**Kick-off: ride-on laser concrete screed**

Our dealers supply floor contractors who lay slabs too big to strike off by hand and too small to pay for a large machine. They need a ride-on laser concrete screed: one driver takes it into fresh concrete, and its head strikes off, levels and closes the surface to a rotating laser plane. We expect to build 120 a year, at a works cost of no more than €18,000.

**The work**
- Working width 2.5 m, slabs 30 to 200 mm deep, stone up to 25 mm. The surface should lie within 3 mm of the laser plane.
- The head meets up to 3 kN of drag from surplus concrete.
- The surface is closed by vibration at 3,000 per minute. All electrics are 12 V.
- The head must move sideways by 450 mm in all, to follow a wall without steering.

**Moving about**
- It drives in the raw concrete, over mesh and rough base, and must keep its grip with one wheel 120 mm higher than the rest.
- Turning radius 2.5 m at most, at the middle of an axle. Travel speed at least 45 m/min.
- It climbs a 20 % ramp with a driver of 100 kg, and stands there with the engine off.
- One filling of fuel lasts an eight-hour shift.

**Transport and care**
- Ready to work, it is at most 3.5 m long and weighs at most 1,600 kg, without the driver.
- On the road it is at most 2.5 m wide. It may be partly taken apart for that, with hand tools and a hoist.
- It is hosed down daily. Dealers' mechanics must be able to change the strike-off edge with hand tools.

**Safety**
- Travel and height control stop when the driver leaves the seat. One button stops the engine as well.

Processes and suppliers are open.

The designer's answer:

**What the pour asks**

1. **Direction of work.** The machine backs out of the pour with its head trailing, so the head meets the concrete in this order: a plough takes off the surplus, an auger cuts to grade, a vibrating beam closes the surface.
2. **Height.** A lift stroke of 300 mm puts the sole 5 to 305 mm above the base. The frame's underside is at 262 mm, 62 above the deepest slab.
3. **Ramp.** With driver I allow 1.5 t: 14.7 kN × 0.196 = 2.9 kN.

**Getting over mesh and rough base**

4. **Two bodies, hinged midway between the axles.** On a rigid frame with steered front wheels, a 690 mm tyre turned by 30° sweeps 172 mm inward. The front frame would shrink from 865 to about 600 mm, and two motors 235 mm long would have to swing with their wheels inside it. Skid steering would drag the mesh. The hinge turns 30° each way: 575 / tan 15° = 2.15 m radius.
5. **Roll.** The rear body also rolls 8° each way on a 60 mm shaft. Over the 1,043 mm track that is 145 mm at one wheel.
6. **Steering force.** The lighter axle carries at most half the weight, so it skids at 7.35 kN × 0.6 × 0.575 m = 2.5 kN m. I rate the joint at 2.7. A cylinder of 50 bore and 28 rod pulls 21.6 kN at 160 bar, which leaves over 3.5 kN m at full lock. The roll shaft bends under it: 2.7 kN m / 21,100 mm³ = 128 MPa. Its shoulder has a fillet of R6. At 160 bar the cylinder would push with 31.4 kN, and against blocked wheels the shaft would near 300 MPa; S355 this thick yields at about 325. So a relief valve on the left manifold opens at 110 bar from the push line into the other, which holds the shaft to 300 × 110 / 160 = 206 MPa; push then equals pull. Fatigue at the fillet and at the collar's weld is still to be worked out.
7. **Four hydraulic wheel motors.** Shafts and axles would have to cross a joint that steers and rolls; hoses do so easily. Each motor gives 500 N m, together 5.8 kN at the tyres. Spring brakes of 600 N m hold 7.0 kN. At 23 rpm the tyres run 50 m/min.

**Holding grade**

8. **Two hydraulic lifts, 1,330 mm apart.** Each has about 1.5 kN of weight and 3 kN of guide friction to move. Electric spindles at 40 mm/s would draw some 30 A together before losses, more than the engine's 26 A charging coil gives. A 60 bore over a 47.6 rod lifts 16.7 kN at 160 bar. Each lift's upper rod carries a mast with a laser receiver, so the receiver moves with the head.
9. **Lower rods.** With the sole at 30 mm, half the drag acts 0.76 m below the gland: 1.5 kN × 0.76 m / 10,600 mm³ = 108 MPa. A rod as thin as the upper one, 38.1 mm, would see twice that.
10. **Tilt.** The head is pinned to the left lift and hangs from the right one on an 85 mm link, so that a tilted head doesn't bind the rods.
11. **Side shift on round rods.** Ball rails would suffer from cement, so bronze bushes with wipers run on two chromed 44.45 mm rods, 133 apart. The drag tips the cross beam: 3 kN × 0.78 m / 0.133 m = 17.6 kN on each rod. A stay at mid-span keeps bending near 150 MPa; without it, it would be near 390. Sliding takes 3 kN of side drag and 4.2 kN of friction; the 40 bore cylinder pulls 12.2 kN. Stroke is 500 mm.
12. **Pitch.** The rods still bend about 1 mm each way, which tips the head by nearly 1°. So the carrier hangs on two pins and a cylinder turns it 7° each way, led by an inclinometer on the head itself. The drag turns it with 3 kN × 0.75 m = 2.3 kN m, partly balanced by the weight in front of the pins. I rate it at 3.4 kN m; the cylinder gives 34.5 kN × 0.224 m = 7.7 kN m at its worst end.

**Cutting and closing**

13. **Auger.** It is 180 mm across. A motor in line with it would lie in the surplus, so a 200 N m motor sits 203 mm higher and drives through a chain in a dry, sealed case. The housing's walls lean out by 10°: the flights pass roof and walls by at least 31 mm, more than a 25 mm stone.
14. **Beam.** It is 2,500 mm long and hangs on six rubber mounts. One 12 V vibrator at mid-length gives 500 N at 3,000 rpm.

**Power, oil and driver**

15. **Engine and pump.** Wheels at full speed take 29 L/min and the auger 25. A 16 cm³ pump at 3,600 rpm gives about 55. Its torque limit of 36 N m stays under the 39 of a 20 hp petrol engine. With the head down the axles are held to 60 bar, or 300 N m a wheel and 3.5 kN in all, so that the wheels can't greatly overload the head. To that the controller adds the pressure that the axles took to roll in with the head raised, up to 100 bar in all.
16. **Hoses and cables.** They cross the joint through windows near its axis. The pressure hose lies untied in a bow under the engine, which gives slack for steering. The auger's hoses arch round behind the right lift.
17. **Driver.** Engine and driver sit behind and balance the head. A knee well in the service door brings the seat forward and saves length.
18. **Stopping.** The seat switch cuts the feed of all eight valves. Brakes then set, and counterbalance valves lock lifts and pitch. The stop button also cuts ignition and fuel.

**Making 120 a year**

The cost aim rules out casting patterns and press dies for the structure.
- Frames, carrier and head: laser-cut S355 and S235 plate and sawn box section, bent where needed and welded. Pin holes are bored or reamed after welding, apart from the pitch lugs'. The carrier is too long for our mill, so its ends, stay and pitch lugs are bored singly and welded on mandrels.
- Tanks, hood and console: bent S235 sheet.
- Pins: 42CrMo4, induction-hardened and ground. Bushes: turned phosphor bronze.
- Lifts: honed S355 tube, chromed 42CrMo4 rods, C45 pistons, ductile iron glands.
- Plough: 450 HB wear steel, bolted through slots.
- Manifolds: drilled 6061 bar.
- Bought: engine, pump, motors, valves, plain cylinders, cooler, tyres, bearings, chain, receivers, vibrator, seat.

**Assembly and service**

1. Weld and paint the front frame; fit wheel motors, knuckle, steering and pitch cylinders, cooler and valves.
2. Slide the rear frame onto the roll shaft and close it with the thrust plate.
3. Fit battery, tanks, engine with pump, then bodywork.
4. Hang the carrier, then bolt on the cross beam with its lifts.
5. Fit the wheels, pin on the head, add masts and receivers.
6. Run hoses and cables, fill with oil and bleed.

Jack screws set the auger's height. Motor, chain and seal ride on the right bearing's block, so nothing is opened for it.

**Check against the brief**

- Width 2.5 m: met by plough and beam, not by the auger. It ends 0.24 m short of the beam on the drive side, where the plough leaves 15 mm for the beam to level, so the finish there is to be tested; if it fails, the auger must reach further.
- Slabs 30 to 200 mm, 25 mm stone: met.
- 3 mm to the laser: to be tested; rod bending is the main risk.
- 3 kN drag: met by calculation for the slide and the lift rods' plain section, with 216 MPa in a lower rod if one lift takes it all. It isn't shown for the M27 studs of the C45 pistons: with the sole at 30 mm the lower one's shoulder stands 25 mm above the gland, and the stud, which reaches down into it, is bent too. Its preload and fatigue must be worked out before release, also for the higher loads that follow. Should the pressure limit fail and one lift catch the wheels' peak at 160 bar, 4 × 700 N m / 0.345 m = 8.1 kN, its rod sees about 580 MPa; quenched and tempered 42CrMo4 of this size yields at 650. The wheels' pull is to be tested: 60 bar alone would leave 3.5 less 3 kN, only 0.5 kN to roll 14.7 kN through fresh concrete. With the limit raised to 100 bar, 5.8 less 3 kN leaves 2.8 kN, or 19 % of the weight. After the motors' losses, reckoned from their 700 N m at 160 bar, it is 5.1 less 3 kN, or 14 %, and 60 bar alone leaves next to nothing. If the wheels then meet firm ground, all 5.8 kN can fall on the head: 216 × 5.8 / 3 = 418 MPa in a lower rod that takes it alone.
- Vibration and 12 V: met at 3,000 rpm; evenness along the beam to be tested. With everything on, demand reaches about 30 A against the coil's 26, and the battery covers the peaks.
- Side movement: met, 500 mm.
- Wheel 120 mm up: met, 145 mm.
- Radius: met, 2.15 m. Speed: met, 50 m/min.
- Ramp with a 100 kg driver: met, 5.8 kN pull and 7.0 kN brakes against 2.9 kN.
- Eight hours: to be tested; of the tank's 42 L about 38 lie above the outlet, which allows 4.8 L/h.
- Length: met, 3.1 m level and under 3.2 m at full pitch.
- Mass: estimated at 1.2 to 1.4 t; to be weighed.
- Road width: met at 1.64 m with the slide centred and the head off. That takes two pins, two quick couplers and one plug, and a hoist.
- Hosing down: to be tested.
- Plough change with hand tools: met, six bolts, turned from outside into nuts welded inside the rear wall. Loose nuts would have to be held from below, between the auger's flights, with a hand under a head held up by oil.
- Seat and stop button: met. The vibrator runs on until the button is pressed.
- Cost: not costed; parts and labour must be priced against the €18,000 before release. Laser-cut weldments, plain bushes and bought hydraulics serve it.

Another weak spot remains. From the seat the console hides most of the head. Someone on foot there could be caught unseen, so a camera must show its whole width on a screen at the console. That need is missed. To be worked out are a place from which lifts and carrier hide neither the plough's side nor the beam's, and the cable's way over the slide and the joint.

The model below doesn't have the camera yet, and I hold its release for that and for the open sums above.

design.py (build123d, millimetres) builds the pieces and their assembly, and ends with product, the parts list, where each made piece names the folder of its shop programs. Its other words: bodies: what moves as one, the first standing still; joins: how the copies of a body hold; joints: a tree, each at 0 in the pose drawn; stops: copies that meet at the end of a range; loops: pins that close a linkage; couples: gears, screws, belts and cables; rolls: how it runs on the floor; springs: their two ends; cables: drawn only; order: each copy with the way it comes from, and how far; show: about six seconds of the product at work; along: threaded on before the wire is fixed; carries: the load of its use; yearly: how many are made in a year; spec: the ratings, loads, sizes and flows of such a product; drives: what moves each axis; tools: tool points with their payload. Part 1 of 6:

FILE: design.py
"""Ride-on laser concrete screed: four driven wheels, jointed body, side-shifting head of 2.5 m."""

import math
from functools import cache

from build123d import *


# ---- Stock and standards
T2, T3, T5, T6, T10, T13, T16 = 1.9, 3.04, 4.76, 6.35, 9.53, 12.7, 15.88  # sheet and plate
BEND_R = {T2: 2, T3: 3.2, T5: 5, T6: 20, T13: 22}
CLEAR = {3: 3.4, 4: 4.5, 5: 5.5, 6: 6.6, 8: 9, 10: 11, 12: 13.5, 16: 17.5, 20: 22}
PITCH = {3: 0.5, 4: 0.7, 5: 0.8, 6: 1, 8: 1.25, 10: 1.5, 12: 1.75, 16: 2, 18: 1.5, 20: 2.5, 22: 1.5, 27: 2, 36: 4, 42: 2, 60: 2, 68: 1.5}
CORE = {d: d - pitch for d, pitch in PITCH.items()} | {8: 6.8, 12: 10.2}
WASHER = {6: (6.4, 12, 1.6), 10: (10.5, 20, 2), 12: (13, 24, 2.5), 16: (17, 30, 3), 20: (21, 44, 8)}  # ISO 7089; M20: DIN 7349
PORT, PORT_DEPTH, OIL_WAY = 18, 13, 8  # DIN 3852 port M18 x 1.5
MAIN_PORT, MAIN_DEPTH, MAIN_WAY = 27, 16, 18  # DIN 3852 port M27 x 2
SPOT_FACES, SPOT = {PORT: 26, 22: 32, MAIN_PORT: 38}, 1  # sealing faces: diameter for each thread, depth
BANJO_BLOCK, BANJO_SEAL = 32, 1.5  # height of a flange-on valve, and of the sealing rings under it
SAE_PILOT, SAE_BOLTS = 82.55, 106.4  # SAE A flange
FORK, HEAD_FORK = 52, 101  # clear width between the two lugs of a pinned joint; those that hang the head are wider
EYE_W = 50.8
PIN_D, PITCH_PIN_D, KING_PIN_D = 20, 30, 40
PIN_GRIP, HEAD_GRIP = FORK + 2 * T13 + 1, HEAD_FORK + 2 * T13 + 1
PIN_HEADS, PIN_HEAD_H, KEEPER = {PIN_D: 27, PITCH_PIN_D: 36, KING_PIN_D: 50}, 8, (24, 12)  # across flats; a keeper beside one flat stops the pin turning
RUNNING, TIGHT, CLOSE_IN = 0.06, 0.06, 0.04  # play of a pin in its bush; oversize of a bush in its seat; what its bore loses there
CLINCH = {5: (6.4, 8.7, 2), 6: (8.7, 11, 4)}  # self-clinching nuts: hole, body, height
EYE_BUSH, PITCH_BUSH = (26, 40), (36, EYE_W)  # outside, length
HEAD_BOSS_L, HEAD_BOSS_FLAT, PIN_SEAL_W = HEAD_FORK - 1, 23, 4  # two eye bushes and two seals in each

# ---- Wheels
TYRE_D, TYRE_W, KNOB_H, KNOBS = 690, 90, 14, 30
AXLE_Z = TYRE_D / 2
FRONT_AXLE, WHEELBASE = 600, 1150
REAR_AXLE = FRONT_AXLE + WHEELBASE
RIM_D, RIM_W = 540, 76
WHEEL_SHAFT, WHEEL_KEY = 32, (10, 19.3)  # DIN 6885 key: width, keyway's reach from the axis
HUB_START, HUB_L, HUB_D, HUB_FLANGE, HUB_PILOT = 25, 82, 63.5, (146, 58, 72), 70  # flange: diameter, from, to
WHEEL_BOLTS = (114.3, 5)  # circle, count
MOTOR_PORTS, MOTOR_PAD = [(-17, -70), (17, -70)], 60  # across, along the axle; height of the port face
BRAKE_PORTS = [(x, z - 38) for x, z in MOTOR_PORTS]  # where the hoses meet the brake valve

# ---- Frames
HALF = 420  # inside of the side walls
OUTER = HALF + T13
FRAME_LOW, FLOOR_Z, FRAME_TOP = 262, 270, 615
FRONT_Y, BULKHEAD_Y = 380, 1040  # outer faces of the front frame
RAM_HOLE = 156
HOSE_WINDOWS = [(-303, -73, 370, 470), (50, 342, 370, 507)]  # x from, to, z from, to
LOOM_HOLE, TIE_HOLES = (-380, 555), [(s * (HALF - 20), z) for s in (-1, 1) for z in (405, FRAME_TOP - 22)]
COVER_TOP, COVER_KNEE, COVER_HALF = 770, 560, 419
COVER_SCREWS = [(-330, 600), (330, 600)]
SHELF_Y, SHELF_Z = 850, 467
BULKHEAD_WINDOW = (-135, 185, SHELF_Z + 20, FRAME_TOP - 25)
KEEL_TOP, BEARER, COOLER_SCREWS = 650, (136, 170), [(x, y) for x in (-54, 54) for y in (5, 65)]
COOLER, COOLER_Y, COOLER_INLET, COOLER_OUTLET = (430, 200, 105), 685, (270, 0, 82), (-68, 155, 22)
NOSE_Y, NOSE_HALF, SHOULDER_Y, TAIL_Y = 1282, 185, 1482, 2060  # plan of the rear frame
REAR_PLAN = [(OUTER, TAIL_Y), (OUTER, SHOULDER_Y), (NOSE_HALF, NOSE_Y), (-NOSE_HALF, NOSE_Y), (-OUTER, SHOULDER_Y), (-OUTER, TAIL_Y)]
BACK_Y, BED_Z = 2053, 470
BED_TOP = BED_Z + T13
NOSE_WINDOW = (-112, 112, BED_TOP + 8, FRAME_TOP - 45)
BED_HOLE = (82, 1570)  # way to the rear motors

# ---- Centre joint
STEER, ROLL = 30, 8  # each way
JOINT_Y, JOINT_Z = FRONT_AXLE + WHEELBASE / 2, 390
KNUCKLE, KNUCKLE_W, KNUCKLE_FRONT, KNUCKLE_BACK = 100, 101.6, 50, 60
KING_BUSH, ROLL_BUSH, BUSH_FLANGE = (48, 45, 70), (70, 55, 82), 4  # outside, length, flange
KING_GAP = KNUCKLE + 2 * BUSH_FLANGE + 1
KING_GRIP = KING_GAP + 2 * T16 + 0.4
ROLL_D, ROLL_SPIGOT, ROLL_COLLAR, HOUSING_D, HOUSING_L = 60, (40, 15), (80, 15), 101.6, 160
ROLL_FILLET, ROLL_BEVEL = 6, 10  # at the collar: the shaft's shoulder, and the groove for its weld
HOUSING_Y = JOINT_Y + KNUCKLE_BACK + ROLL_COLLAR[1] + BUSH_FLANGE
ROLL_SHAFT_L = ROLL_COLLAR[1] + 2 * BUSH_FLANGE + HOUSING_L + 0.4
FLANGE_BOLTS = [(x, z) for x in (-80, 80) for z in (-55, 0, 55)]
THRUST_SCREWS, THRUST_TAP = (36, 4), 25
STOP_X, STOP_UP = 150, 55  # where the roll stops meet their blocks
STEER_ARM, STEER_ANCHOR_Y = 200, 692
STEER_RAM = dict(outer=62, bore=50, rod=28, shut=382, stroke=204, eye=EYE_W)

# ---- Carrier and side shift
NOD = 7  # pitch, each way
PITCH_AT = (320, 830)  # y, z
LEVER_AT, KEEL_AT = (270, 600), (630, 600)
PITCH_RAM = dict(outer=76, bore=63, rod=35, shut=330, stroke=60, eye=EYE_W)
PITCH_BOSS = 63.5
SLIDE_HALF, SLIDE_Z, GUIDE_D, ROD_SPREAD, SLEEVE_D = 790, 862, 44.45, 66.5, 63.5
BACK_BEAM, BACK_BEAM_AT = (88.9, 63.5, T6), (234.5, 903)  # deep, high, wall; y, z
CROSS_BEAM = (76.2, 63.5, T5)
CROSS_TOP = SLIDE_Z + CROSS_BEAM[1] / 2
ROD_Y, ROD_BOLT_DEPTH = CROSS_BEAM[0] / 2 + 2 * T13 + SLEEVE_D / 2, 32
ROD_SEAT, ROD_HALF, ROD_WASHER = GUIDE_D + 0.15, SLIDE_HALF + T16 - 1, (17.5, 56, 5)  # ISO 7094 M16; the rods end inside their seats, so that the washers bear on the plates
SEAT_FRONT, SEAT_HIGH, PINCH_Z = ROD_Y - 32, 105, 96  # of the slide ends and the stay, from the slide's middle
PINCH_EAR, PINCH_SLIT, PINCH_TAP = 27, 2, 21  # from the rod's axis to the screw's head
ROD_LEAD, LUG_PLAY = (GUIDE_D - 1, 2), 0.25  # cone at each end of a guide rod; oversize of a pitch lug's hole
FIXTURE_HOLES = [(160, -70), (160, 70)]  # hold slide ends and stay for boring
CARRIAGE_X, CARRIAGE = 405, (115, 230)
CARRIAGE_BOLTS = [(x, z) for x in (-42, 42) for z in (-98, 98)]
SEAL_RIM, SEAL_W = 3.95, 7  # section of every wiper and rod seal
SLIDE_BUSH, GREASE_ROOM = (GUIDE_D + 2 * SEAL_RIM, 44), 12  # two in each sleeve
SHIFT_TRAVEL, SHIFT = 500, -45  # stroke; the cross beam's middle as it stands
SHIFT_LUG, SHIFT_EYE_X = 150, 300  # root to pin; place on the cross beam
SHIFT_RAM = dict(outer=50, bore=40, rod=25, shut=690, stroke=SHIFT_TRAVEL, eye=62)
LAMP_Z, LAMP_Y, LAMP_D = 983, 22, 115
LAMP_SCREWS = (-15, 15)
RELAY_BOX, RELAY_BOX_AT = (163, 60, 66), (-222, -6)
SENSOR_BOX, SENSOR_BOX_Y = (158, 60, 44), 50
BOX_SCREW_X = 62

# ---- Lifts and masts
LIFT_X, LIFT_UP, LIFT_DOWN = 665, 30, 270
BARREL_D, BORE, BARREL_Z, BARREL_L, ROD_D = 73.025, 60, 840, 495, 38.1
LOWER_ROD_D, LOWER_ROD_LEAD, EYE_PILOT = 47.625, (2, 4), (20, 8)  # it carries the plough's drag; its cone: less across, length
MOUTH, MOUTH_L, THREAD_L, LEAD_IN = 63.5, 43, 14, 15  # the glands' seat, which runs on past the upper port; angle of the seals' cones
GLAND_FLANGE, GLAND_L, GLAND_THREAD, GLAND_NOSE, SPANNER_HOLE = 10, 60, 68, 57, (5, 4)  # hole: diameter, depth
SNOUT_RIM, SNOUT_L = SEAL_RIM + 3.5, 12
SNOUT_D, BELLOWS_D = LOWER_ROD_D + 2 * SNOUT_RIM, (56, 75)  # the lower gland's snout; the bellows' folds
CUFFS_D = (LOWER_ROD_D + 7, SNOUT_D + 6)  # the bellows' cuffs, on the rod and on the gland
RING_ROOT, RING_GROOVE, GLAND_RING_Z, ROD_SEAL_Z = 58.6, 4, 35, 1  # O-ring 58 x 3
GUIDE_T, ROD_GUIDE_W, ROD_GUIDES_Z, PISTON_GUIDE_W, PISTON_GUIDES_Z = 1.5, 20, (12, 36), 12, (3, 35)  # guide rings
PISTON_L, PISTON_HUB, PISTON_SEAL = 50, (56, 45), (49, 4.2)  # ISO 7425-1 groove: root, width
STUD, STUD_L, PILOT, PILOT_L = 27, 33, 29, 16  # the joints of the lift rods
ROD_NECK, ROD_FLATS, SOCKET_FLATS = (37, 28), (34, 12, 27), (55, 10, 30)  # diameter, length; across flats, from, to
PISTON_TOP = BARREL_Z + BARREL_L + GLAND_FLANGE - GLAND_L - LIFT_UP
PISTON_LOW = PISTON_TOP - PISTON_L - PISTON_HUB[1]
ROD_END_Z, SOCKET_Z = 683, 1660
LIFT_PORTS_Z, PIPE_X, PIPE_R, PIPE_START = (925, 1298), 64, 17, 32.5
PIPE_D, PIPE_WALL, PIPE_HOLE = 9.525, 1.5, 9.6
PORT_BLOCK, PORT_BLOCK_Z, LIFT_HOSE_Z, PIPE_SOCKET = (50.8, 38.1, 80), 1172, 20, 6
BLOCK_PIPE_X, HOLDING_REACH = PIPE_X - BARREL_D / 2, 28  # the holding valve, from its bolts to its hose ports
CLAMP_L, CLAMP_DEEP, CLAMP_GAP = 170, 44.45, 1
CLAMP_FACE = CLAMP_DEEP + CLAMP_GAP
CLAMP_BOLTS = [(x, z) for x in (-61, 61) for z in (-19, 19)]
CROSS_HALF = LIFT_X - CLAMP_L / 2 - T10
SOCKET_D, SOCKET_L, SOCKET_DEEP, SOCKET_SCREW_Z = 57.15, 100, 75, 75
MAST_D, MAST_WALL, MAST_TOP = 31.75, 3, 2300
MAST_Z = SOCKET_Z + SOCKET_L - SOCKET_DEEP
RECEIVER_Z, RECEIVER_D, RECEIVER_BASE, RECEIVER_WINDOW = 1833, 100, 42, 288

# ---- Head; x from the middle of the cross beam
SOLE, HEAD_TOP, HEAD_HALF = 275, 500, 105
FLARE, WALLS_H = 10, (160, 100)  # front and rear wall lean out, so that the flights pass them by 31, and no 25 stone wedges there
HEAD_LEFT, HEAD_RIGHT, DRIVE_GAP = -1330, 1225, 1  # the drive plate slides past the housing's end
RIBS_X = (-1225, -980, -510, 510, 980)
FOOT_Z = HEAD_TOP + T5
FOOT_BOLTS = [(x, y) for x in (-50, 50) for y in (-80, 80)]
LEFT_PIN_Z, RIGHT_PIN_Z, LINK_L = 568, FOOT_Z + T10 + HEAD_BOSS_FLAT, 85
WIDTH, BEAM_X, BEAM_Y, BEAM_H, SOLE_W, LIP = 2500, 100, -205, 190, 135, 30
MOUNTS_X, MOUNTS_Z = (-980, 0, 980), (318, 428)
ISOLATOR_D, ISOLATOR_L = 50, 45
HANGER_Y, HANGER_SPACER, HANGER_SPACER_Z = BEAM_Y + T5 + ISOLATOR_L, (63.5, 88.9, T5), 395
HANGER_PAD, HANGER_TOP, HANGER_EYE = (106, HEAD_TOP - 155, HEAD_TOP - 10), HEAD_TOP - 24, 11  # pad: width, from, to
INCLINOMETER_AT, INCLINOMETER_SCREWS = (-60, 395), (-26, 26)  # x, z
VIBRATOR_Y, VIBRATOR_AXIS, VIBRATOR_D, VIBRATOR_L = BEAM_Y - 66, 48, 92, 222
VIBRATOR_SCREWS = [(x, y) for x in (-50, 50) for y in (-44, 44)]
VIBRATOR_Z = SOLE + T5 + T10
PLOUGH_ENDS, PLOUGH_EDGE, PLOUGH_BOLT_Z = (-1290, BEAM_X + WIDTH / 2), (HEAD_HALF + 60, SOLE + 15), 455
PLOUGH_BOLTS_X = [440 * k - 1090 for k in range(6)]
WING_ROOT, WING_ANGLE, WING_L, WING_Z = -1268, 14, 185, (345, 463)
WING_WAY = (-math.cos(math.radians(WING_ANGLE)), -math.sin(math.radians(WING_ANGLE)), 0)
WING_BOLTS = [(-1305, 478), (-1243, 478), (-1243, 436), (-1243, 366)]
AUGER_D, AUGER_PITCH, FLIGHTS, FLIGHT_TURN = 180, 155, 15, 359.9
AUGER_TUBE, AUGER_ENDS = (88.9, T6), (-1220, 1120)
AUGER_Z = SOLE + 6 + AUGER_D / 2
JOURNAL, PLUG_L, COLLAR_L = 35, 40, 8
BEARINGS_X, PILLOW_H, PILLOW_BOLTS, PILLOW_FOOT = (-1272, 1172), 47.6, 127, 18  # UCP207
RING_ENDS, RING_SCREW_Z, RING_SCREWS = (-17.5, 25.4), 20, (-60, 60)  # UC207 inner ring
BEARING_BLOCK, BLOCK_TAPS = (76.2, 164, 53.975), (24, 22)
DRIVE_BLOCK_W, DRIVE_BOLTS, DRIVE_TAP = 88.9, [(y, z) for y in (-45, 45) for z in (13, 41)], 19  # the right block carries the whole drive
BLOCK_Z = AUGER_Z + PILLOW_H
PULL_BOLTS, JACK_Y = [(x, y) for x in (-25, 25) for y in (-70, 70)], 62
CHAIN_PITCH, TEETH, LINKS, ROLLER, TOOTH_W, TIP_D = 25.4, 14, 30, 15.88, 16, 125  # ISO 16B-1
SPROCKET_R = CHAIN_PITCH / 2 / math.sin(math.pi / TEETH)
CHAIN_SPAN = (LINKS - TEETH) / 2 * CHAIN_PITCH
SPROCKET_X, SPROCKET_L, SPROCKET_HUB, SET_SCREW_Z = 1237, 68, 62, 12
DRIVE_SHAFT, DRIVE_KEY, KEY_L, KEY_H, KEY_DEEP = 32, (10, 19.3), 63, 8, 5  # DIN 6885
TEETH_X = SPROCKET_X + SPROCKET_L / 2
AUGER_MOTOR_X, AUGER_MOTOR_Z, SLIDE_ROOM = HEAD_RIGHT - T10, AUGER_Z + CHAIN_SPAN, 12  # the motor slides so far
TENSION_BOLTS = [(s * y, z) for y, z in ((84, -34), (56, 38)) for s in (-1, 1)]  # from the motor's axis
AUGER_PORTS, AUGER_PAD, COUPLER_L = [(-15, -85), (15, -58)], 52, 238
SEAL_CARRIER, SHAFT_SEAL, CARRIER_SCREWS = (88.9, 14), (52, 10), (-38, 38)  # diameter, thickness
CASE_SIDE = [(0, 654), (58, 654), (100, 555), (100, 370), (58, 296), (0, 296)]  # y, z
CASE_DEEP, CASE_SCREWS, CASE_POST = 110, [(-84, 460), (84, 460)], (15.875, 3)
CASE_GASKET, CASE_SQUEEZE, CASE_MARGIN = (10, 8), 2.5, 4  # width, thickness; gasket and drive plate stand out so far round the case

# ---- Hood and console
SKIRT_Z, PANEL_SCREW_Z, SPLIT_Y, DECK_Z = 575, 595, 1700, 1248
LID_Z, LID_SLOPE, LID_HALF = 1027, 27.3, 462  # height over the nose, degrees, half width
SLOT_H, SLOT_PITCH, SLOT_BAR, SLOTS_LOW = 9, 19, 10, 700
HEX_AF, HEX_PITCH, HEX_ROWS, HEX_COLUMNS, HEX_START = 22, 31, 7, 20, 255
LID_SKIRT, HOOD_KNOBS = 28, [(s * 445, SPLIT_Y + 14) for s in (-1, 1)]
HOOD_SCREWS, NOSE_SCREWS = [(1670, 880), (1670, 1150)], (0.2, 0.8)  # y, z; along the slanted walls, clear of the wheels
TOWER_SCREWS = [(1730, PANEL_SCREW_Z), (2010, PANEL_SCREW_Z)]
TOWER_BACK = TAIL_Y + 4
DOOR_HALF, DOOR_Z, KNEE_Y, KNEE_Z = 215, (660, 1238), 1985, (740, 930, 1205)  # the door is folded into a well for the knees
DOOR_SCREWS = [(s * (DOOR_HALF - 25), z) for s in (-1, 1) for z in (DOOR_Z[0] + 14, DOOR_Z[1] - 14)]
EXHAUST_AT, EXHAUST_D = (1880, 1090), 38
CONSOLE_HALF, CONSOLE_Y, CONSOLE_TOP = 348, 1800, 1428
PANEL_Y, PANEL_END, PANEL_SLOPE, CONSOLE_FOOT = 1850, 2090, 30, 30
CONSOLE_SCREWS = [(x, y) for x in (-300, 300) for y in (CONSOLE_Y - 19, PANEL_END + 19)]
DISPLAY_AT, DISPLAY_SCREWS = (0, 95), [(x, y) for x in (-90, 90) for y in (-55, 55)]
STICKS_AT, STICK_SCREWS = [(-270, 185), (270, 185)], [(-30, -30), (30, 30)]
STICK_NUTS, DISPLAY_NUTS = [(u + x, v + y) for u, v in STICKS_AT for x, y in STICK_SCREWS], [(DISPLAY_AT[0] + x, DISPLAY_AT[1] + y) for x, y in DISPLAY_SCREWS]
KEY_AT, STOP_AT, SELECTORS_AT = (-185, 130), (185, 130), [(60 * k - 150, 215) for k in range(6)]
CONTROLS_AT = [(268, 95), (312, 95)]  # throttle and choke
HANDLE_X, HANDLE_Y, HANDLE_SPAN, HANDLE_H, HANDLE_D, HANDLE_R, HANDLE_TAP = 410, 1870, 170, 115, 22.225, 50, 20
CONTROL_BOX, CONTROL_BOX_Y, BOX_WALL, BOARD_Z = (260, 170, 57), 1897, 3, 10
BOARD, BOARD_HOLES = (200, 130, 2), [(x, y) for x in (-95, 0, 95) for y in (-60, 60)]
BOARD_PLUGS = dict(supply=(-93, 45), left=(38, 56), right=(38, -53), signal=(91, 6), pump=(91, -12), console=(-80, -53), selectors=(-48, 56), seat=(-22, 56))
LID_SCREWS, BOX_LUGS = [(x, y) for x in (-122, 122) for y in (-77, 77)], [(-142, 74), (142, -74)]
BOX_GLANDS, TRUNK_GLAND, GLAND_Z = [(-1, -51), (-1, -17), (-1, 17), (-1, 51), (1, 10), (1, 48)], (1, -32), 32  # side, y
FUSE_BOX_AT, FUSE_SOCKETS = (-275, 1840), [14 * (k - 2) for k in range(5)]
DECK_HOLES = [(-255, 1950), (245, 1870), (245, 1950), (303, 1854)]

# ---- Engine bay and valves
PTO_Y, CRANK_H, CRANK_D = 1720, 133, 25.4
CRANK_Z = BED_TOP + ISOLATOR_L + CRANK_H
CONTROL_ANCHORS = [(126, y, 286) for y in (-230, -260)]  # where the engine takes the cables of throttle and choke
ENGINE_FEET, ENGINE_FOOT_T = [(x, y) for x in (-150, 150) for y in (-250, -40)], 12
BELL_L, BELL_SCREWS, PUMP_SHAFT = 125, (165, 4), 19.05
OIL_TANK, FUEL_TANK, TANK_OUT, TANK_Y, TANK_FOOT = (180, 470, 530), (160, 470, 600), 412, 1765, 35
TANK_SCREWS = [(x, y * (OIL_TANK[1] / 2 + 22)) for x in (-50, 50) for y in (-1, 1)]
NECK_AT, NECK_D, NECK_WALL, NECK_THREAD, CAP_THREAD_L, NECK_TOP = (380, 1755), 44.45, 7, 36, 10, DECK_Z + 25
NECK_HOLES = [(s * NECK_AT[0], NECK_AT[1]) for s in (-1, 1)]
TOP_BOSS_Y, SUCTION_AT, DRAIN_AT, FUEL_TAP_AT = 150, (-10, 55), (-155, 400), (-170, 55)  # on their tanks
SUMP_AT, SUMP_HOLE, OIL_LEVELS = (0, 175), 50, (410, 470)  # the drain plug in the oil tank's floor; its hole in the bed; least and most oil over that floor
BOSS_L, PORT_BOSS, FUEL_BOSS, OIL_BOSS = 14, (PORT, 26, 31), (42, 52, 60), (60, 70, 76)  # thread, spigot, collar
BATTERY, BATTERY_AT, BATTERY_MAT = (129, 197, 205), (165, 1908), 2.7
LEDGE, BATTERY_STOP, BATTERY_SCREW_X = (5, 90, T13 - BATTERY_MAT), 28, 17
SHIELD, SHIELD_Z = (14, 440, 370), 215  # stand-off, length, height; place on the fuel tank
STATION_PITCH = 45
CAVITIES = [STATION_PITCH * (k - 2) for k in range(5)]
STATIONS, RELIEF_X, MANIFOLD_SCREWS = CAVITIES[:4], CAVITIES[4], [(s * 1.5 * STATION_PITCH, 21) for s in (-1, 1)]
THROUGH_STATIONS = [STATIONS[k] for k in (0, 1, 3)]  # these have ports in the rear face too
MANIFOLD, MANIFOLDS_X, MANIFOLD_Y, MANIFOLD_Z = (265, 63.5, 101.6), (-240, 240), 935, SHELF_Z + T13
VALVE_THREAD, VALVE_THREAD_L, VALVE_SEAT, CAVITY_LEAD = 22, 14.5, 23.8, 20  # the O-ring's seat; angle of every lead-in
CAVITY = [(20.5, 24), (19, 41.5), (17.5, 57), (16, 65)]  # four-way cartridge cavity: diameter, depth
CAVITY_NOSE = (15.5, 84)  # left as drilled
WAYS, GALLERIES, WORK_WAY = dict(A=18.5, P=35, B=51.5, T=74), dict(P=12, T=15), 10  # depth of each way; diameters
LINK_PIPE, UNION_L, UNION_SOCKET = (19.05, 2.1), 68, 18  # 3/4 inch tube to SAE J524, in flareless unions to SAE J514
LINK_HALF = MANIFOLDS_X[1] - MANIFOLD[0] / 2 + SPOT - UNION_L + UNION_SOCKET
JUNCTION_Z, JUNCTION_SCREW_X, VALVE_SOCKETS = 660, 44, [14 * (2 - k) for k in range(5)]
FRONT_SOCKETS, TRUNK_SOCKETS = (-27, -9, 9, 27), ((-28, 16), (0, 24), (28, 16))  # x; x, diameter
END_L, ELBOW_L, ELBOW_H, TEE_H, MAIN_ELBOW_L, MAIN_ELBOW_H = 58, 62, 20, 42, 80, 25  # hose fittings

# ---- Operator's place
STEP_HALF, STEP_Z, STEP_END, POST, SEAT_Z = 300, 400, 2540, (50.8, 50.8, 3), 950
FOOTREST_Z, FOOTREST_END = SKIRT_Z - 5, 2330
POST_Y = STEP_END + POST[0] / 2
SEAT_Y, SEAT_SCREWS, BRACE, BRACE_REACH = STEP_END + 50, [(x, y) for x in (-100, 100) for y in (-90, 90)], (38.1, 38.1, 3), 80
SEAT_SOCKET = (-150, 20)

X, Y, Z = Vector(1, 0, 0), Vector(0, 1, 0), Vector(0, 0, 1)
CUT = Mode.SUBTRACT
SIDES = (-1, 1)


# ---- Sketch features
def outline(*corners, mode=Mode.ADD):
    """A polygon; a corner (x, y, r) is rounded."""
    face = Face(Wire.make_polygon([corner[:2] for corner in corners]))
    for x, y, *radius in corners:
        if radius:
            face = face.fillet_2d(radius[0], [face.vertices().sort_by_distance((x, y, 0))[0]])
    add(face, mode=mode)


def discs(d, *places, mode=Mode.ADD):
    with Locations(*places or [(0, 0)]):
        Circle(d / 2, mode=mode)


def holes(d, *places):
    discs(d, *places, mode=CUT)


def pad(x0, x1, y0, y1, r=0, mode=Mode.ADD):
    """A rectangle between its limits, with corners of radius r."""
    with Locations(((x0 + x1) / 2, (y0 + y1) / 2)):
        RectangleRounded(x1 - x0, y1 - y0, r, mode=mode) if r else Rectangle(x1 - x0, y1 - y0, mode=mode)


def slots(length, width, *places, angle=0):
    with Locations(*places):
        SlotOverall(length, width, rotation=angle, mode=CUT)


def circle_of(d, count, start=0):
    return [(d / 2 * math.cos(a), d / 2 * math.sin(a)) for a in (math.radians(start + 360 * k / count) for k in range(count))]


def tangents(centre, r, *points):
    """Where the lines from the points touch a circle that a counter-clockwise outline reaches from the first and leaves for the second."""
    touch = []
    for point, turn in zip(points, (1, -1)):
        line = Vector(point) - Vector(centre)
        touch.append(tuple(Vector(centre) + line.normalized().rotate(Axis.Z, turn * math.degrees(math.acos(r / line.length))) * r)[:2])
    return touch


def folded(path, t):
    """Corners of the section of a bent sheet: one face follows the path, and the metal lies to its left."""
    ways = [(Vector(b) - Vector(a)).normalized() for a, b in zip(path, path[1:])]
    near, far = [], []
    for point, before, after in zip(path, ways[:1] + ways, ways + ways[-1:]):
        across = Vector(point) + Z.cross(before + after) * (t / (1 + before.dot(after)))
        turn = before.cross(after).Z
        inner, outer = BEND_R[t], BEND_R[t] + t
        radii = [[], []] if abs(turn) < 1e-6 else [[outer], [inner]] if turn > 0 else [[inner], [outer]]
        near.append((*point, *radii[0]))
        far.append((across.X, across.Y, *radii[1]))
    return near + far[::-1]


# ---- Solid features
def block(x0, x1, y0, y1, z0, z1, r=0, mode=Mode.ADD):
    """A box between its limits, with all edges rounded by r."""
    box = Solid.make_box(x1 - x0, y1 - y0, z1 - z0, Plane((x0, y0, z0)))
    add(box.fillet(r, box.edges()) if r else box, mode=mode)


def boss(d, at, way, length, mode=Mode.ADD):
    add(Solid.make_cylinder(d / 2, length, Plane(at, z_dir=way)), mode=mode)


def drill(d, at, way, depth):
    boss(d, at, way, depth, CUT)


def blind(d, at, way, depth):
    """A hole that ends in the drill's point."""
    drill(d, at, way, depth)
    add(Solid.make_cone(d / 2, 0, 0.3 * d, Plane(Vector(at) + way * depth, z_dir=way)), mode=CUT)


def tap(d, at, way, depth, core=blind):
    """A blind thread with its core hole."""
    drill(d, at, way, depth)
    core(CORE[d], at, way, depth + 2.5 * PITCH[d])


def hexagon(flats, at, way, height, mode=Mode.ADD):
    with BuildSketch(Plane(at, z_dir=way)) as face:
        RegularPolygon(flats / 2, 6, major_radius=False)
    extrude(face.sketch, height, mode=mode)


def turned(*profile, mode=Mode.ADD):
    """A solid of revolution about z through the points (diameter, z); a corner (diameter, z, r) is rounded."""
    with BuildSketch(Plane.XZ) as half:
        outline(*[(d / 2, *rest) for d, *rest in profile])
    revolve(half.sketch, Axis.Z, mode=mode)


def ring(inside, outside, z0, z1, mode=Mode.ADD):
    turned((inside, z0), (outside, z0), (outside, z1), (inside, z1), mode=mode)


def stud(d, z, length, way=1):
    """Profile of a threaded end from its shoulder at z, with relief and chamfer."""
    root = d - 1.5 * PITCH[d]
    return [(root, z), (root, z + way * 4), (d, z + way * 4), (d, z + way * (length - (d - root) / 2)), (root, z + way * length), (0, z + way * length)]


def cone_length(d0, d1, angle):
    return abs(d1 - d0) / 2 / math.tan(math.radians(angle))


def rod_stud(z, way=1):
    """Profile of a lift rod's joint from its shoulder at z: a pilot centres it, and a thread draws it home."""
    pilot, end = PILOT - 0.04, z + way * PILOT_L
    return [(pilot, z), (pilot, end - way * 1.5), (pilot - 1, end - way * 0.5), *stud(STUD, end - way * 0.5, STUD_L, way)]


def spanner_flats(across, z0, z1):
    for s in SIDES:
        block(-across, across, *sorted((s * across / 2, s * across)), z0, z1, mode=CUT)


def oil_port(thread, depth, at, way):
    """A spot face for the seal, and the thread under it."""
    drill(SPOT_FACES[thread], at, way, SPOT)
    tap(thread, at, way, depth + SPOT, drill)


def box_tube(section, length):
    w, h, wall = section
    with BuildPart() as tube:
        with BuildSketch():
            RectangleRounded(w, h, 2 * wall)
            RectangleRounded(w - 2 * wall, h - 2 * wall, wall, mode=CUT)
        extrude(amount=length)
    return tube.part


# ---- Places
def aim(at, way, across=None):
    """The piece's z points along way, its x along across."""
    return Location(Plane(at, x_dir=across, z_dir=way))


def lengthwise(x, y=0, z=0):
    """A plate drawn in y and z, whose thickness runs to the right from x."""
    return aim((x, y, z), X, Y)


def crosswise(x, y, z=0):
    """A plate drawn in x and z, whose thickness runs forward from y."""
    return aim((x, y, z), -Y, X)


def fork(middle, t=T13, gap=FORK):
    """Where the two lugs of a fork begin."""
    return middle - gap / 2 - t, middle + gap / 2


# ---- Pins and bushes
def pin_profile(d, grip, thread):
    shank, corners = d - RUNNING, math.ceil(PIN_HEADS[d] / math.cos(math.pi / 6))
    return [(0, PIN_HEAD_H), (corners - 4, PIN_HEAD_H), (corners, PIN_HEAD_H - 1.2), (corners, 0), (shank, 0), (shank, 0.5 - grip), (shank - 1, -grip), (thread, -grip), *stud(thread, -grip, thread * 2 - 3, -1)[3:]]


def shoulder_pin(d, grip, thread, greased=False):
    """The hexagon head bears on z = 0, and a lock nut seats on the shoulder; only the shank between them is hardened."""
    with BuildPart() as pin:
        turned(*pin_profile(d, grip, thread))
        hexagon(PIN_HEADS[d], (0, 0, PIN_HEAD_H), -Z, 2 * grip, Mode.INTERSECT)
        if greased:
            drill(8, (0, 0, PIN_HEAD_H), -Z, PIN_HEAD_H)
            blind(CORE[8], (0, 0, PIN_HEAD_H), -Z, PIN_HEAD_H + grip / 2 + 3)
            drill(4, (0, 0, -grip / 2), X, d)
    return pin.part


def make_clevis_pin():
    return shoulder_pin(PIN_D, PIN_GRIP, 16)


def make_head_pin():
    return shoulder_pin(PIN_D, HEAD_GRIP, 16)


def make_pitch_pin():
    return shoulder_pin(PITCH_PIN_D, PIN_GRIP, 20, greased=True)


def make_king_pin():
    return shoulder_pin(KING_PIN_D, KING_GRIP, 20)


def make_pin_keeper():
    with BuildPart() as keeper:
        with BuildSketch():
            pad(-KEEPER[0] / 2, KEEPER[0] / 2, 0, KEEPER[1], 2)
        extrude(amount=T5)
    return keeper.part


def bush(bore, seat, length, flange=0, mouth=0.5):
    """A bronze bush from z = 0."""
    bore, d, low = bore + CLOSE_IN, seat + TIGHT, -BUSH_FLANGE if flange else 0
    start = [(flange, low), (flange, 0), (d, 0)] if flange else [(d - 1, 0), (d, 1)]
    with BuildPart() as part:
        turned((bore + 2 * mouth, low), *start, (d, length - 1), (d - 1, length), (bore + 1, length), (bore, length - 0.5), (bore, low + mouth))
    return part.part


def make_eye_bush():
    return bush(PIN_D, *EYE_BUSH)


def make_pitch_bush():
    """The groove spreads the grease that comes through the pin."""
    with BuildPart() as part:
        add(bush(PITCH_PIN_D, *PITCH_BUSH))
        ring(PITCH_PIN_D, PITCH_PIN_D + 1.5, EYE_W / 2 - 3, EYE_W / 2 + 3, CUT)
    return part.part


def make_king_bush():
    return bush(KING_PIN_D, *KING_BUSH)


def make_roll_bush():
    """Its mouth clears the roll shaft's fillet."""
    return bush(ROLL_D, *ROLL_BUSH, mouth=ROLL_FILLET + 0.5)


def make_slide_bush():
    return bush(GUIDE_D + 0.12, *SLIDE_BUSH)


def sleeve_profile(bore, d, length):
    return [(bore + 2, 0), (d - 2, 0), (d, 1), (d, length - 1), (d - 2, length), (bore + 2, length), (bore, length - 1), (bore, 1)]


def sleeve(bore, d, length):
    with BuildPart() as part:
        turned(*sleeve_profile(bore, d, length))
    return part.part


# ---- Wheels
def make_hub():
    flange, low, high = HUB_FLANGE
    with BuildPart() as hub:
        turned((WHEEL_SHAFT + 2, 0), (HUB_D - 2, 0), (HUB_D, 1), (HUB_D, low - 5), (HUB_D + 10, low), (flange - 2, low), (flange, low + 1), (flange, high - 1), (flange - 2, high),
               (HUB_PILOT - 0.3, high), (HUB_PILOT - 0.3, HUB_L - 1), (HUB_PILOT - 2.3, HUB_L), (WHEEL_SHAFT + 2, HUB_L), (WHEEL_SHAFT, HUB_L - 1), (WHEEL_SHAFT, 1))
        with BuildSketch():
            pad(0, WHEEL_KEY[1], -WHEEL_KEY[0] / 2, WHEEL_KEY[0] / 2)
            discs(12, *circle_of(*WHEEL_BOLTS))
        extrude(amount=HUB_L, mode=CUT)
    return hub.part


def make_wheel_disc():
    """Six spokes"""
    with BuildPart() as disc:
        with BuildSketch():
            discs(RIM_D - 2 * T5 - 0.4)
            holes(HUB_PILOT)
            holes(CLEAR[12], *circle_of(*WHEEL_BOLTS))
            with PolarLocations(0, 6):
                outline((110, -25, 20), (215, -85, 20), (235, 0, 120), (215, 85, 20), (110, 25, 20), mode=CUT)
        extrude(amount=T10)
    return disc.part


def make_rim():
    with BuildPart() as rim:
        ring(RIM_D - 2 * T5, RIM_D, -RIM_W / 2, RIM_W / 2)
    return rim.part


# ---- Front frame
def motor_holes(y):
    holes(SAE_PILOT + 0.25, (y, AXLE_Z))
    holes(CLEAR[12], *[(y + a, AXLE_Z + b) for a, b in circle_of(SAE_BOLTS, 4, 45)])


def make_front_side():
    """Side wall, with the horn that carries the pitch pin."""
    root, chin = (FRONT_Y + 120, FRAME_TOP), (FRONT_Y - 20, FRAME_TOP - 40)
    with BuildPart() as side:
        with BuildSketch():
            outline((FRONT_Y - 20, FRAME_LOW, 10), (BULKHEAD_Y + 10, FRAME_LOW, 10), (BULKHEAD_Y + 10, FRAME_TOP, 10), (*root, 60), *tangents(PITCH_AT, 48, root, chin), (*chin, 60))
            discs(96, PITCH_AT)
            holes(PITCH_BOSS + 0.3, PITCH_AT)
            motor_holes(FRONT_AXLE)
        extrude(amount=T13)
    return side.part


def make_pitch_boss():
    return sleeve(PITCH_BUSH[0], PITCH_BOSS, EYE_W)


def make_front_floor():
    """Drains, and a way to the steering cylinder's nut"""
    with BuildPart() as floor:
        with BuildSketch():
            pad(-HALF, HALF, FRONT_Y + T10, BULKHEAD_Y - T13)
            holes(70, *[(s * STEER_ARM, STEER_ANCHOR_Y) for s in SIDES])
        extrude(amount=T13)
    return floor.part


def make_front_plate():
    with BuildPart() as plate:
        with BuildSketch():
            pad(-HALF, HALF, FLOOR_Z, FRAME_TOP)
            holes(RAM_HOLE, (0, KEEL_AT[1]))
            for window in HOSE_WINDOWS:
                pad(*window, r=30, mode=CUT)
            holes(26, LOOM_HOLE)
            holes(10, *TIE_HOLES)
            holes(8, *COVER_SCREWS)
        extrude(amount=T10)
    return plate.part


def make_bulkhead():
    """Windows for the hoses and the steering cylinder; the tab carries the junction box"""
    with BuildPart() as plate:
        with BuildSketch():
            outline((-HALF, FLOOR_Z), (HALF, FLOOR_Z), (HALF, FRAME_TOP), (90, FRAME_TOP, 15), (70, JUNCTION_Z + 40, 15), (-70, JUNCTION_Z + 40, 15), (-90, FRAME_TOP, 15), (-HALF, FRAME_TOP))
            pad(*BULKHEAD_WINDOW, 15, CUT)
            pad(-STEER_ARM - 66, -STEER_ARM + 62, JOINT_Z - 42, SHELF_Z - 12, 20, CUT)
            holes(8, *COVER_SCREWS)
            holes(6, *[(s * JUNCTION_SCREW_X, JUNCTION_Z) for s in SIDES])
        extrude(amount=T13)
    return plate.part


def make_keel():
    """Takes the pitch cylinder's thrust to floor and bulkhead, and carries the oil cooler"""
    front, waist, floor = KEEL_AT[0] - 34, STEER_ANCHOR_Y - 36, FLOOR_Z + T13
    with BuildPart() as keel:
        with BuildSketch():
            outline((waist, floor), (BULKHEAD_Y - T13, floor), (BULKHEAD_Y - T13, SHELF_Z), (SHELF_Y - 30, SHELF_Z, 25), (COOLER_Y + BEARER[1] / 2 - 10, KEEL_TOP, 5),
                    (front, KEEL_TOP, 15), (front, KEEL_AT[1] - 20, 34), (waist, SHELF_Z - 20, 40))
            holes(PIN_D, KEEL_AT)
            holes(100, (880, 375))
        extrude(amount=T13)
    return keel.part


def make_cooler_bearer():
    """Lies on both keels"""
    with BuildPart() as bearer:
        with BuildSketch():
            RectangleRounded(*BEARER, 6)
            holes(CLEAR[8], *COOLER_SCREWS)
        extrude(amount=T6)
    return bearer.part


def make_steering_anchor():
    """Spans from the side wall to the keel"""
    with BuildPart() as plate:
        with BuildSketch():
            pad(STEER_ARM - HALF, STEER_ARM + fork(0)[0], -29, 33)
            holes(PIN_D)
        extrude(amount=T13)
    return plate.part


def make_valve_shelf():
    with BuildPart() as shelf:
        with BuildSketch():
            pad(-HALF, HALF, SHELF_Y, BULKHEAD_Y - T13)
            holes(10, *[(at + x, MANIFOLD_Y + y) for at in MANIFOLDS_X for x, y in MANIFOLD_SCREWS])
        extrude(amount=T13)
    return shelf.part


def make_king_plate():
    roots = [(s * 120, BULKHEAD_Y - JOINT_Y) for s in (1, -1)]
    with BuildPart() as plate:
        with BuildSketch():
            outline(roots[0], *tangents((0, 0), 48, *roots), roots[1])
            discs(96)
            holes(KING_PIN_D)
        extrude(amount=T16)
    return plate.part


COVER_PATH = [(FRONT_Y, FRAME_TOP - 30), (FRONT_Y, FRAME_TOP + 10), (COVER_KNEE, COVER_TOP - T3), (BULKHEAD_Y, COVER_TOP - T3), (BULKHEAD_Y, FRAME_TOP - 23)]


def make_front_cover():
    knee = (Vector(COVER_PATH[2]) - Vector(COVER_PATH[1])).normalized()
    with BuildPart() as cover:
        with BuildSketch(Plane.YZ):
            outline(*folded(COVER_PATH, T3))
        extrude(amount=COVER_HALF, both=True)
        with BuildSketch(Plane((0, *COVER_PATH[1]), x_dir=X, z_dir=(0, -knee.Y, knee.X))):
            discs(RAM_HOLE, (0, 10))
            pad(-RAM_HOLE / 2, RAM_HOLE / 2, -60, 10)
        extrude(amount=40, both=True, mode=CUT)
        for x, z in COVER_SCREWS:
            drill(CLEAR[8], (x, FRONT_Y - 10, z), Y, BULKHEAD_Y)
        with BuildSketch(Plane.XY.offset(COVER_TOP)):  # the oil cooler's grille
            with Locations(*[(17 * (k - 12), COOLER_Y + s * 50) for k in range(25) for s in SIDES]):
                SlotOverall(92, 11, rotation=90)
        extrude(amount=-T3, mode=CUT)
    return cover.part


def make_cover_side():
    _, chin, knee, corner, _ = COVER_PATH
    with BuildPart() as side:
        with BuildSketch():
            outline((FRONT_Y, FRAME_TOP), (BULKHEAD_Y, FRAME_TOP), (*corner, 5), (*knee, 5), (*chin, 5))
            slots(100, 11, *[(600 + 18 * k, 690) for k in range(22)], angle=90)
        extrude(amount=T3)
    return side.part


# ---- Centre joint
def make_knuckle():
    half, bore = KNUCKLE / 2, KING_BUSH[0]
    with BuildPart() as knuckle:
        block(-KNUCKLE_W / 2, KNUCKLE_W / 2, -KNUCKLE_FRONT, KNUCKLE_BACK, -half, half)
        turned((0, -half), (bore + 2, -half), (bore, 1 - half), (bore, half - 1), (bore + 2, half), (0, half), mode=CUT)
        drill(ROLL_SPIGOT[0], (0, KNUCKLE_BACK, 0), -Y, ROLL_SPIGOT[1] + 1)
        drill(8, (0, -KNUCKLE_FRONT, 0), Y, KNUCKLE_FRONT)  # grease way
    return knuckle.part


def make_roll_shaft():
    """Carries the steering torque in bending. The collar's bevel is MAG-welded full, and capped by a fillet weld of 8 on the knuckle."""
    (spigot, deep), (collar, thick), d = ROLL_SPIGOT, ROLL_COLLAR, ROLL_D - RUNNING
    with BuildPart() as shaft:
        turned((0, -deep), (spigot - 2.2, -deep), (spigot - 0.2, 1 - deep), (spigot - 0.2, 0), (collar - 2 * ROLL_BEVEL, 0), (collar, ROLL_BEVEL), (collar, thick),
               (d, thick, ROLL_FILLET), (d, ROLL_SHAFT_L - 1), (d - 2, ROLL_SHAFT_L), (0, ROLL_SHAFT_L))
        for x, y in circle_of(*THRUST_SCREWS, 45):
            tap(12, (x, y, ROLL_SHAFT_L), -Z, THRUST_TAP)
    return shaft.part


def make_steering_arm():
    roots = [(STEER_ARM - KNUCKLE_W / 2, y) for y in (32, -46)]
    with BuildPart() as arm:
        with BuildSketch():
            outline(roots[0], *tangents((0, 0), 26, *roots), roots[1])
            discs(52)
            holes(PIN_D)
        extrude(amount=T13)
    return arm.part


def make_roll_housing():
    with BuildPart() as housing:
        add(sleeve(ROLL_BUSH[0], HOUSING_D, HOUSING_L))
        drill(8, (0, 0, HOUSING_L / 2), X, HOUSING_D)  # grease way
    return housing.part


def make_roll_flange():
    with BuildPart() as flange:
        with BuildSketch():
            RectangleRounded(205, 155, 12)
            holes(HOUSING_D + 0.3)
            holes(CLEAR[12], *FLANGE_BOLTS)
        extrude(amount=T13)
    return flange.part


def make_thrust_plate():
    """Keeps the roll shaft in its housing."""
    with BuildPart() as plate:
        with BuildSketch():
            discs(ROLL_BUSH[2] + 2)
            holes(CLEAR[12], *circle_of(*THRUST_SCREWS, 45))
        extrude(amount=T13)
    return plate.part


def make_roll_stop():
    """A wing on the knuckle; its top edge meets the stop block at the end of the roll."""
    tilt, root, tip = math.radians(ROLL), KNUCKLE_W / 2, STOP_X + 20
    top = lambda x: (STOP_UP - x * math.sin(tilt)) / math.cos(tilt)
    with BuildPart() as stop:
        with BuildSketch():
            outline((root, -top(root)), (tip, 0, 10), (tip, top(tip), 4), (root, top(root)))
        extrude(amount=T13)
    return stop.part


def make_stop_block():
    reach = NOSE_Y - JOINT_Y - KNUCKLE_BACK + T13 + 5
    with BuildPart() as stop:
        with BuildSketch():
            outline((0, 0), (0, 120), (-15, 120, 5), (-reach, 20, 5), (-reach, 0, 3))
        extrude(amount=T16)
    return stop.part


# ---- Rear frame
def slanted_screws():
    """Where the hood is screwed to the two slanted walls, and the way out of each."""
    ends = [(Vector(s * NOSE_HALF, NOSE_Y, PANEL_SCREW_Z), Vector(s * OUTER, SHOULDER_Y, PANEL_SCREW_Z), s) for s in SIDES]
    return [(a + (b - a) * share, (b - a).normalized().cross(Z) * s) for a, b, s in ends for share in NOSE_SCREWS]


def make_rear_wall():
    with BuildPart() as wall:
        with BuildSketch(Plane.XY.offset(FRAME_LOW)):
            outline(*folded(REAR_PLAN[::-1], T13))
        extrude(amount=FRAME_TOP - FRAME_LOW)
        with BuildSketch(Plane.XZ.offset(-NOSE_Y)):
            discs(HOUSING_D + 0.5, (0, JOINT_Z))
            discs(12, *[(x, JOINT_Z + z) for x, z in FLANGE_BOLTS])
            pad(*NOSE_WINDOW, 15)
        extrude(amount=-T13, mode=CUT)
        with BuildSketch(Plane.YZ):
            discs(SAE_PILOT + 0.25, (REAR_AXLE, AXLE_Z))
            discs(CLEAR[12], *[(REAR_AXLE + a, AXLE_Z + b) for a, b in circle_of(SAE_BOLTS, 4, 45)])
            discs(8, *TOWER_SCREWS)
        extrude(amount=OUTER, both=True, mode=CUT)
        for at, way in slanted_screws():
            drill(8, at, -way, T13)
    return wall.part


def make_back_plate():
    with BuildPart() as plate:
        with BuildSketch():
            pad(-HALF, HALF, FLOOR_Z, FRAME_TOP)
            holes(110, *[(x, 360) for x in (-160, 0, 160)])
        extrude(amount=T13)
    return plate.part


TANKS_X = (OIL_TANK[0] / 2 - TANK_OUT, TANK_OUT - FUEL_TANK[0] / 2)  # the oil tank stands on the left, the fuel tank on the right


def make_engine_bed():
    inside = [(x, y, BEND_R[T13] + 2) for x, y, *_ in folded(REAR_PLAN[::-1], T13)[7:11]]
    with BuildPart() as bed:
        with BuildSketch():
            outline((HALF, BACK_Y - T13), *inside, (-HALF, BACK_Y - T13))
            holes(10, *[(x, PTO_Y + y) for x, y in ENGINE_FEET])
            holes(8, *[(at + x, TANK_Y + y) for at in TANKS_X for x, y in TANK_SCREWS])
            slots(220, 70, BED_HOLE, angle=90)
            holes(SUMP_HOLE, (TANKS_X[0] - SUMP_AT[0], TANK_Y - SUMP_AT[1]))
        extrude(amount=T13)
    return bed.part


def tread(front, end, z):
    with BuildPart() as plate:
        with BuildSketch(Plane.YZ):
            outline(*folded([(end, z - 45), (end, z), (front, z), (front, z - 45)], T5))
        extrude(amount=STEP_HALF, both=True)
        with BuildSketch(Plane.XY.offset(z)):
            with Locations(*[(90 * (k - (5 - row % 2) / 2), y) for row, y in enumerate(range(front + 40, end - 30, 30)) for k in range(6 - row % 2)]):
                SlotOverall(65, 12)
        extrude(amount=-T5, mode=CUT)
    return plate.part


def make_footplate():
    return tread(FOOTREST_END - 50, STEP_END, STEP_Z)


def make_footrest():
    """The seated driver's feet stand here, 430 under the seat's pan."""
    return tread(TAIL_Y + 12, FOOTREST_END, FOOTREST_Z)


def make_step_gusset():
    end, low, high = STEP_END + POST[0] + 10, STEP_Z - 65, FOOTREST_Z
    with BuildPart() as gusset:
        with BuildSketch():
            outline((BACK_Y, low), (end, low, 10), (end, STEP_Z + 10, 20), (STEP_END - 90, STEP_Z + 30, 40), (FOOTREST_END + 15, high, 15), (BACK_Y, high))
            holes(110, (BACK_Y + 100, STEP_Z + 45))
            holes(80, (BACK_Y + 245, STEP_Z + 65))
        extrude(amount=T6)
    return gusset.part


def make_step_tube():
    return box_tube(POST, 2 * STEP_HALF)


def make_seat_post():
    return box_tube(POST, SEAT_Z - STEP_Z)


def make_seat_brace():
    length = BRACE_REACH * math.sqrt(2)
    with BuildPart() as brace:
        with Locations((0, 0, -BRACE[0])):
            add(box_tube(BRACE, length + 2 * BRACE[0]))
        split(bisect_by=Plane((0, 0, 0), z_dir=(-1, 0, 1)))
        split(bisect_by=Plane((0, 0, length), z_dir=(-1, 0, -1)))
    return brace.part


def make_seat_plate():
    with BuildPart() as plate:
        with BuildSketch():
            pad(-125, 125, -168, 115, 20)
            holes(CLEAR[8], *SEAT_SCREWS)
        extrude(amount=T6)
    return plate.part


# ---- Tanks
def tank_shell(tank):
    """Outer side and both ends."""
    w, l, h = tank
    inner, end = T3 - w / 2, l / 2 - 4
    with BuildPart() as shell:
        with BuildSketch(Plane.XY.offset(T3)):
            outline(*folded([(inner, -end), (w / 2, -end), (w / 2, end), (inner, end)], T3))
        extrude(amount=h - 2 * T3)
        with BuildSketch(Plane.XZ):
            for z, way in ((T3, 1), (h - T3, -1)):
                outline((inner, z), (inner + 2.5, z), (inner, z + 2.5 * way))
        extrude(amount=l, both=True, mode=CUT)
    return shell.part

def neck_on(tank, s):
    """Where the filler neck stands on the tank of that side."""
    return NECK_AT[0] - TANK_OUT + tank[0] / 2, s * (NECK_AT[1] - TANK_Y), tank[2] - T3


def tank_top(tank, s, top_boss, *side_bosses):
    """Top, inner side and bottom, which runs on as the feet."""
    w, l, h = tank
    with BuildPart() as top:
        with BuildSketch(Plane.XZ):
            outline(*folded([(w / 2 + 4, h), (-w / 2, h), (-w / 2, 0), (w / 2 + 4, 0)], T3))
        extrude(amount=l / 2, both=True)
        with BuildSketch():
            RectangleRounded(w - 30, l + 2 * TANK_FOOT, 10)
            holes(CLEAR[8], *TANK_SCREWS)
        extrude(amount=T3)
        drill(NECK_D + 0.3, neck_on(tank, s), Z, T3)
        drill(top_boss[1] + 0.3, (0, TOP_BOSS_Y, h), -Z, T3)
        for (_, spigot, _), at in side_bosses:
            drill(spigot + 0.3, (-w / 2, *at), X, T3)
    return top.part


def make_oil_tank_shell():
    return tank_shell(OIL_TANK)


def make_oil_tank_top():
    with BuildPart() as top:
        add(tank_top(OIL_TANK, -1, OIL_BOSS, (OIL_BOSS, SUCTION_AT), (PORT_BOSS, DRAIN_AT)))
        drill(PORT_BOSS[1] + 0.3, (*SUMP_AT, 0), Z, T3)
    return top.part


def make_fuel_tank_shell():
    return tank_shell(FUEL_TANK)


def make_fuel_tank_top():
    return tank_top(FUEL_TANK, 1, FUEL_BOSS, (FUEL_BOSS, FUEL_TAP_AT))


def make_heat_shield():
    """Stands between the engine and the upper part of the fuel tank's side, open at top and bottom."""
    deep, l, h = SHIELD
    with BuildPart() as shield:
        with BuildSketch():
            outline(*folded([(0, l / 2), (-deep, l / 2), (-deep, -l / 2), (0, -l / 2)], T2))
        extrude(amount=h)
    return shield.part


def boss_profile(bore, spigot, collar):
    return [(bore, -T3), (spigot, -T3), (spigot, 0), (collar, 0), (collar, BOSS_L - 1), (collar - 2, BOSS_L), (bore, BOSS_L)]


def weld_boss(*sizes):
    with BuildPart() as part:
        turned(*boss_profile(*sizes))
    return part.part


def make_port_boss():
    return weld_boss(*PORT_BOSS)


def make_fuel_boss():
    return weld_boss(*FUEL_BOSS)


def make_oil_boss():
    return weld_boss(*OIL_BOSS)


def filler_neck(tank):
    bore, length = NECK_D - 2 * NECK_WALL, NECK_TOP - (BED_TOP + tank[2] - T3)
    relief = length - CAP_THREAD_L - 2
    with BuildPart() as neck:
        turned((bore, 0), (NECK_D, 0), (NECK_D, length), (NECK_THREAD, length), (NECK_THREAD, relief), (bore, relief))
        ring(bore, NECK_THREAD + 0.5, relief - 8, relief, CUT)
    return neck.part


def make_oil_neck():
    return filler_neck(OIL_TANK)


def make_fuel_neck():
    return filler_neck(FUEL_TANK)


def make_battery_stop():
    """Its notch takes the ledge at the battery's foot."""
    with BuildPart() as stop:
        with BuildSketch():
            pad(0, BATTERY_STOP, -LEDGE[1] / 2 - 16, LEDGE[1] / 2 + 16, 3)
            pad(-1, LEDGE[0], -LEDGE[1] / 2 - 0.2, LEDGE[1] / 2 + 0.2, mode=CUT)
            holes(8, (BATTERY_SCREW_X, 0))
        extrude(amount=T13)
    return stop.part


def make_battery_clamp():
    with BuildPart() as clamp:
        with BuildSketch():
            pad(0.5, BATTERY_STOP, -40, 40, 3)
            holes(CLEAR[8], (BATTERY_SCREW_X, 0))
        extrude(amount=T5)
    return clamp.part


CAVITY_STEPS = [(VALVE_SEAT, VALVE_THREAD, SPOT)] + [(wide, narrow, depth) for (wide, depth), (narrow, _) in zip(CAVITY, CAVITY[1:])]  # each is a cone that leads a seal in
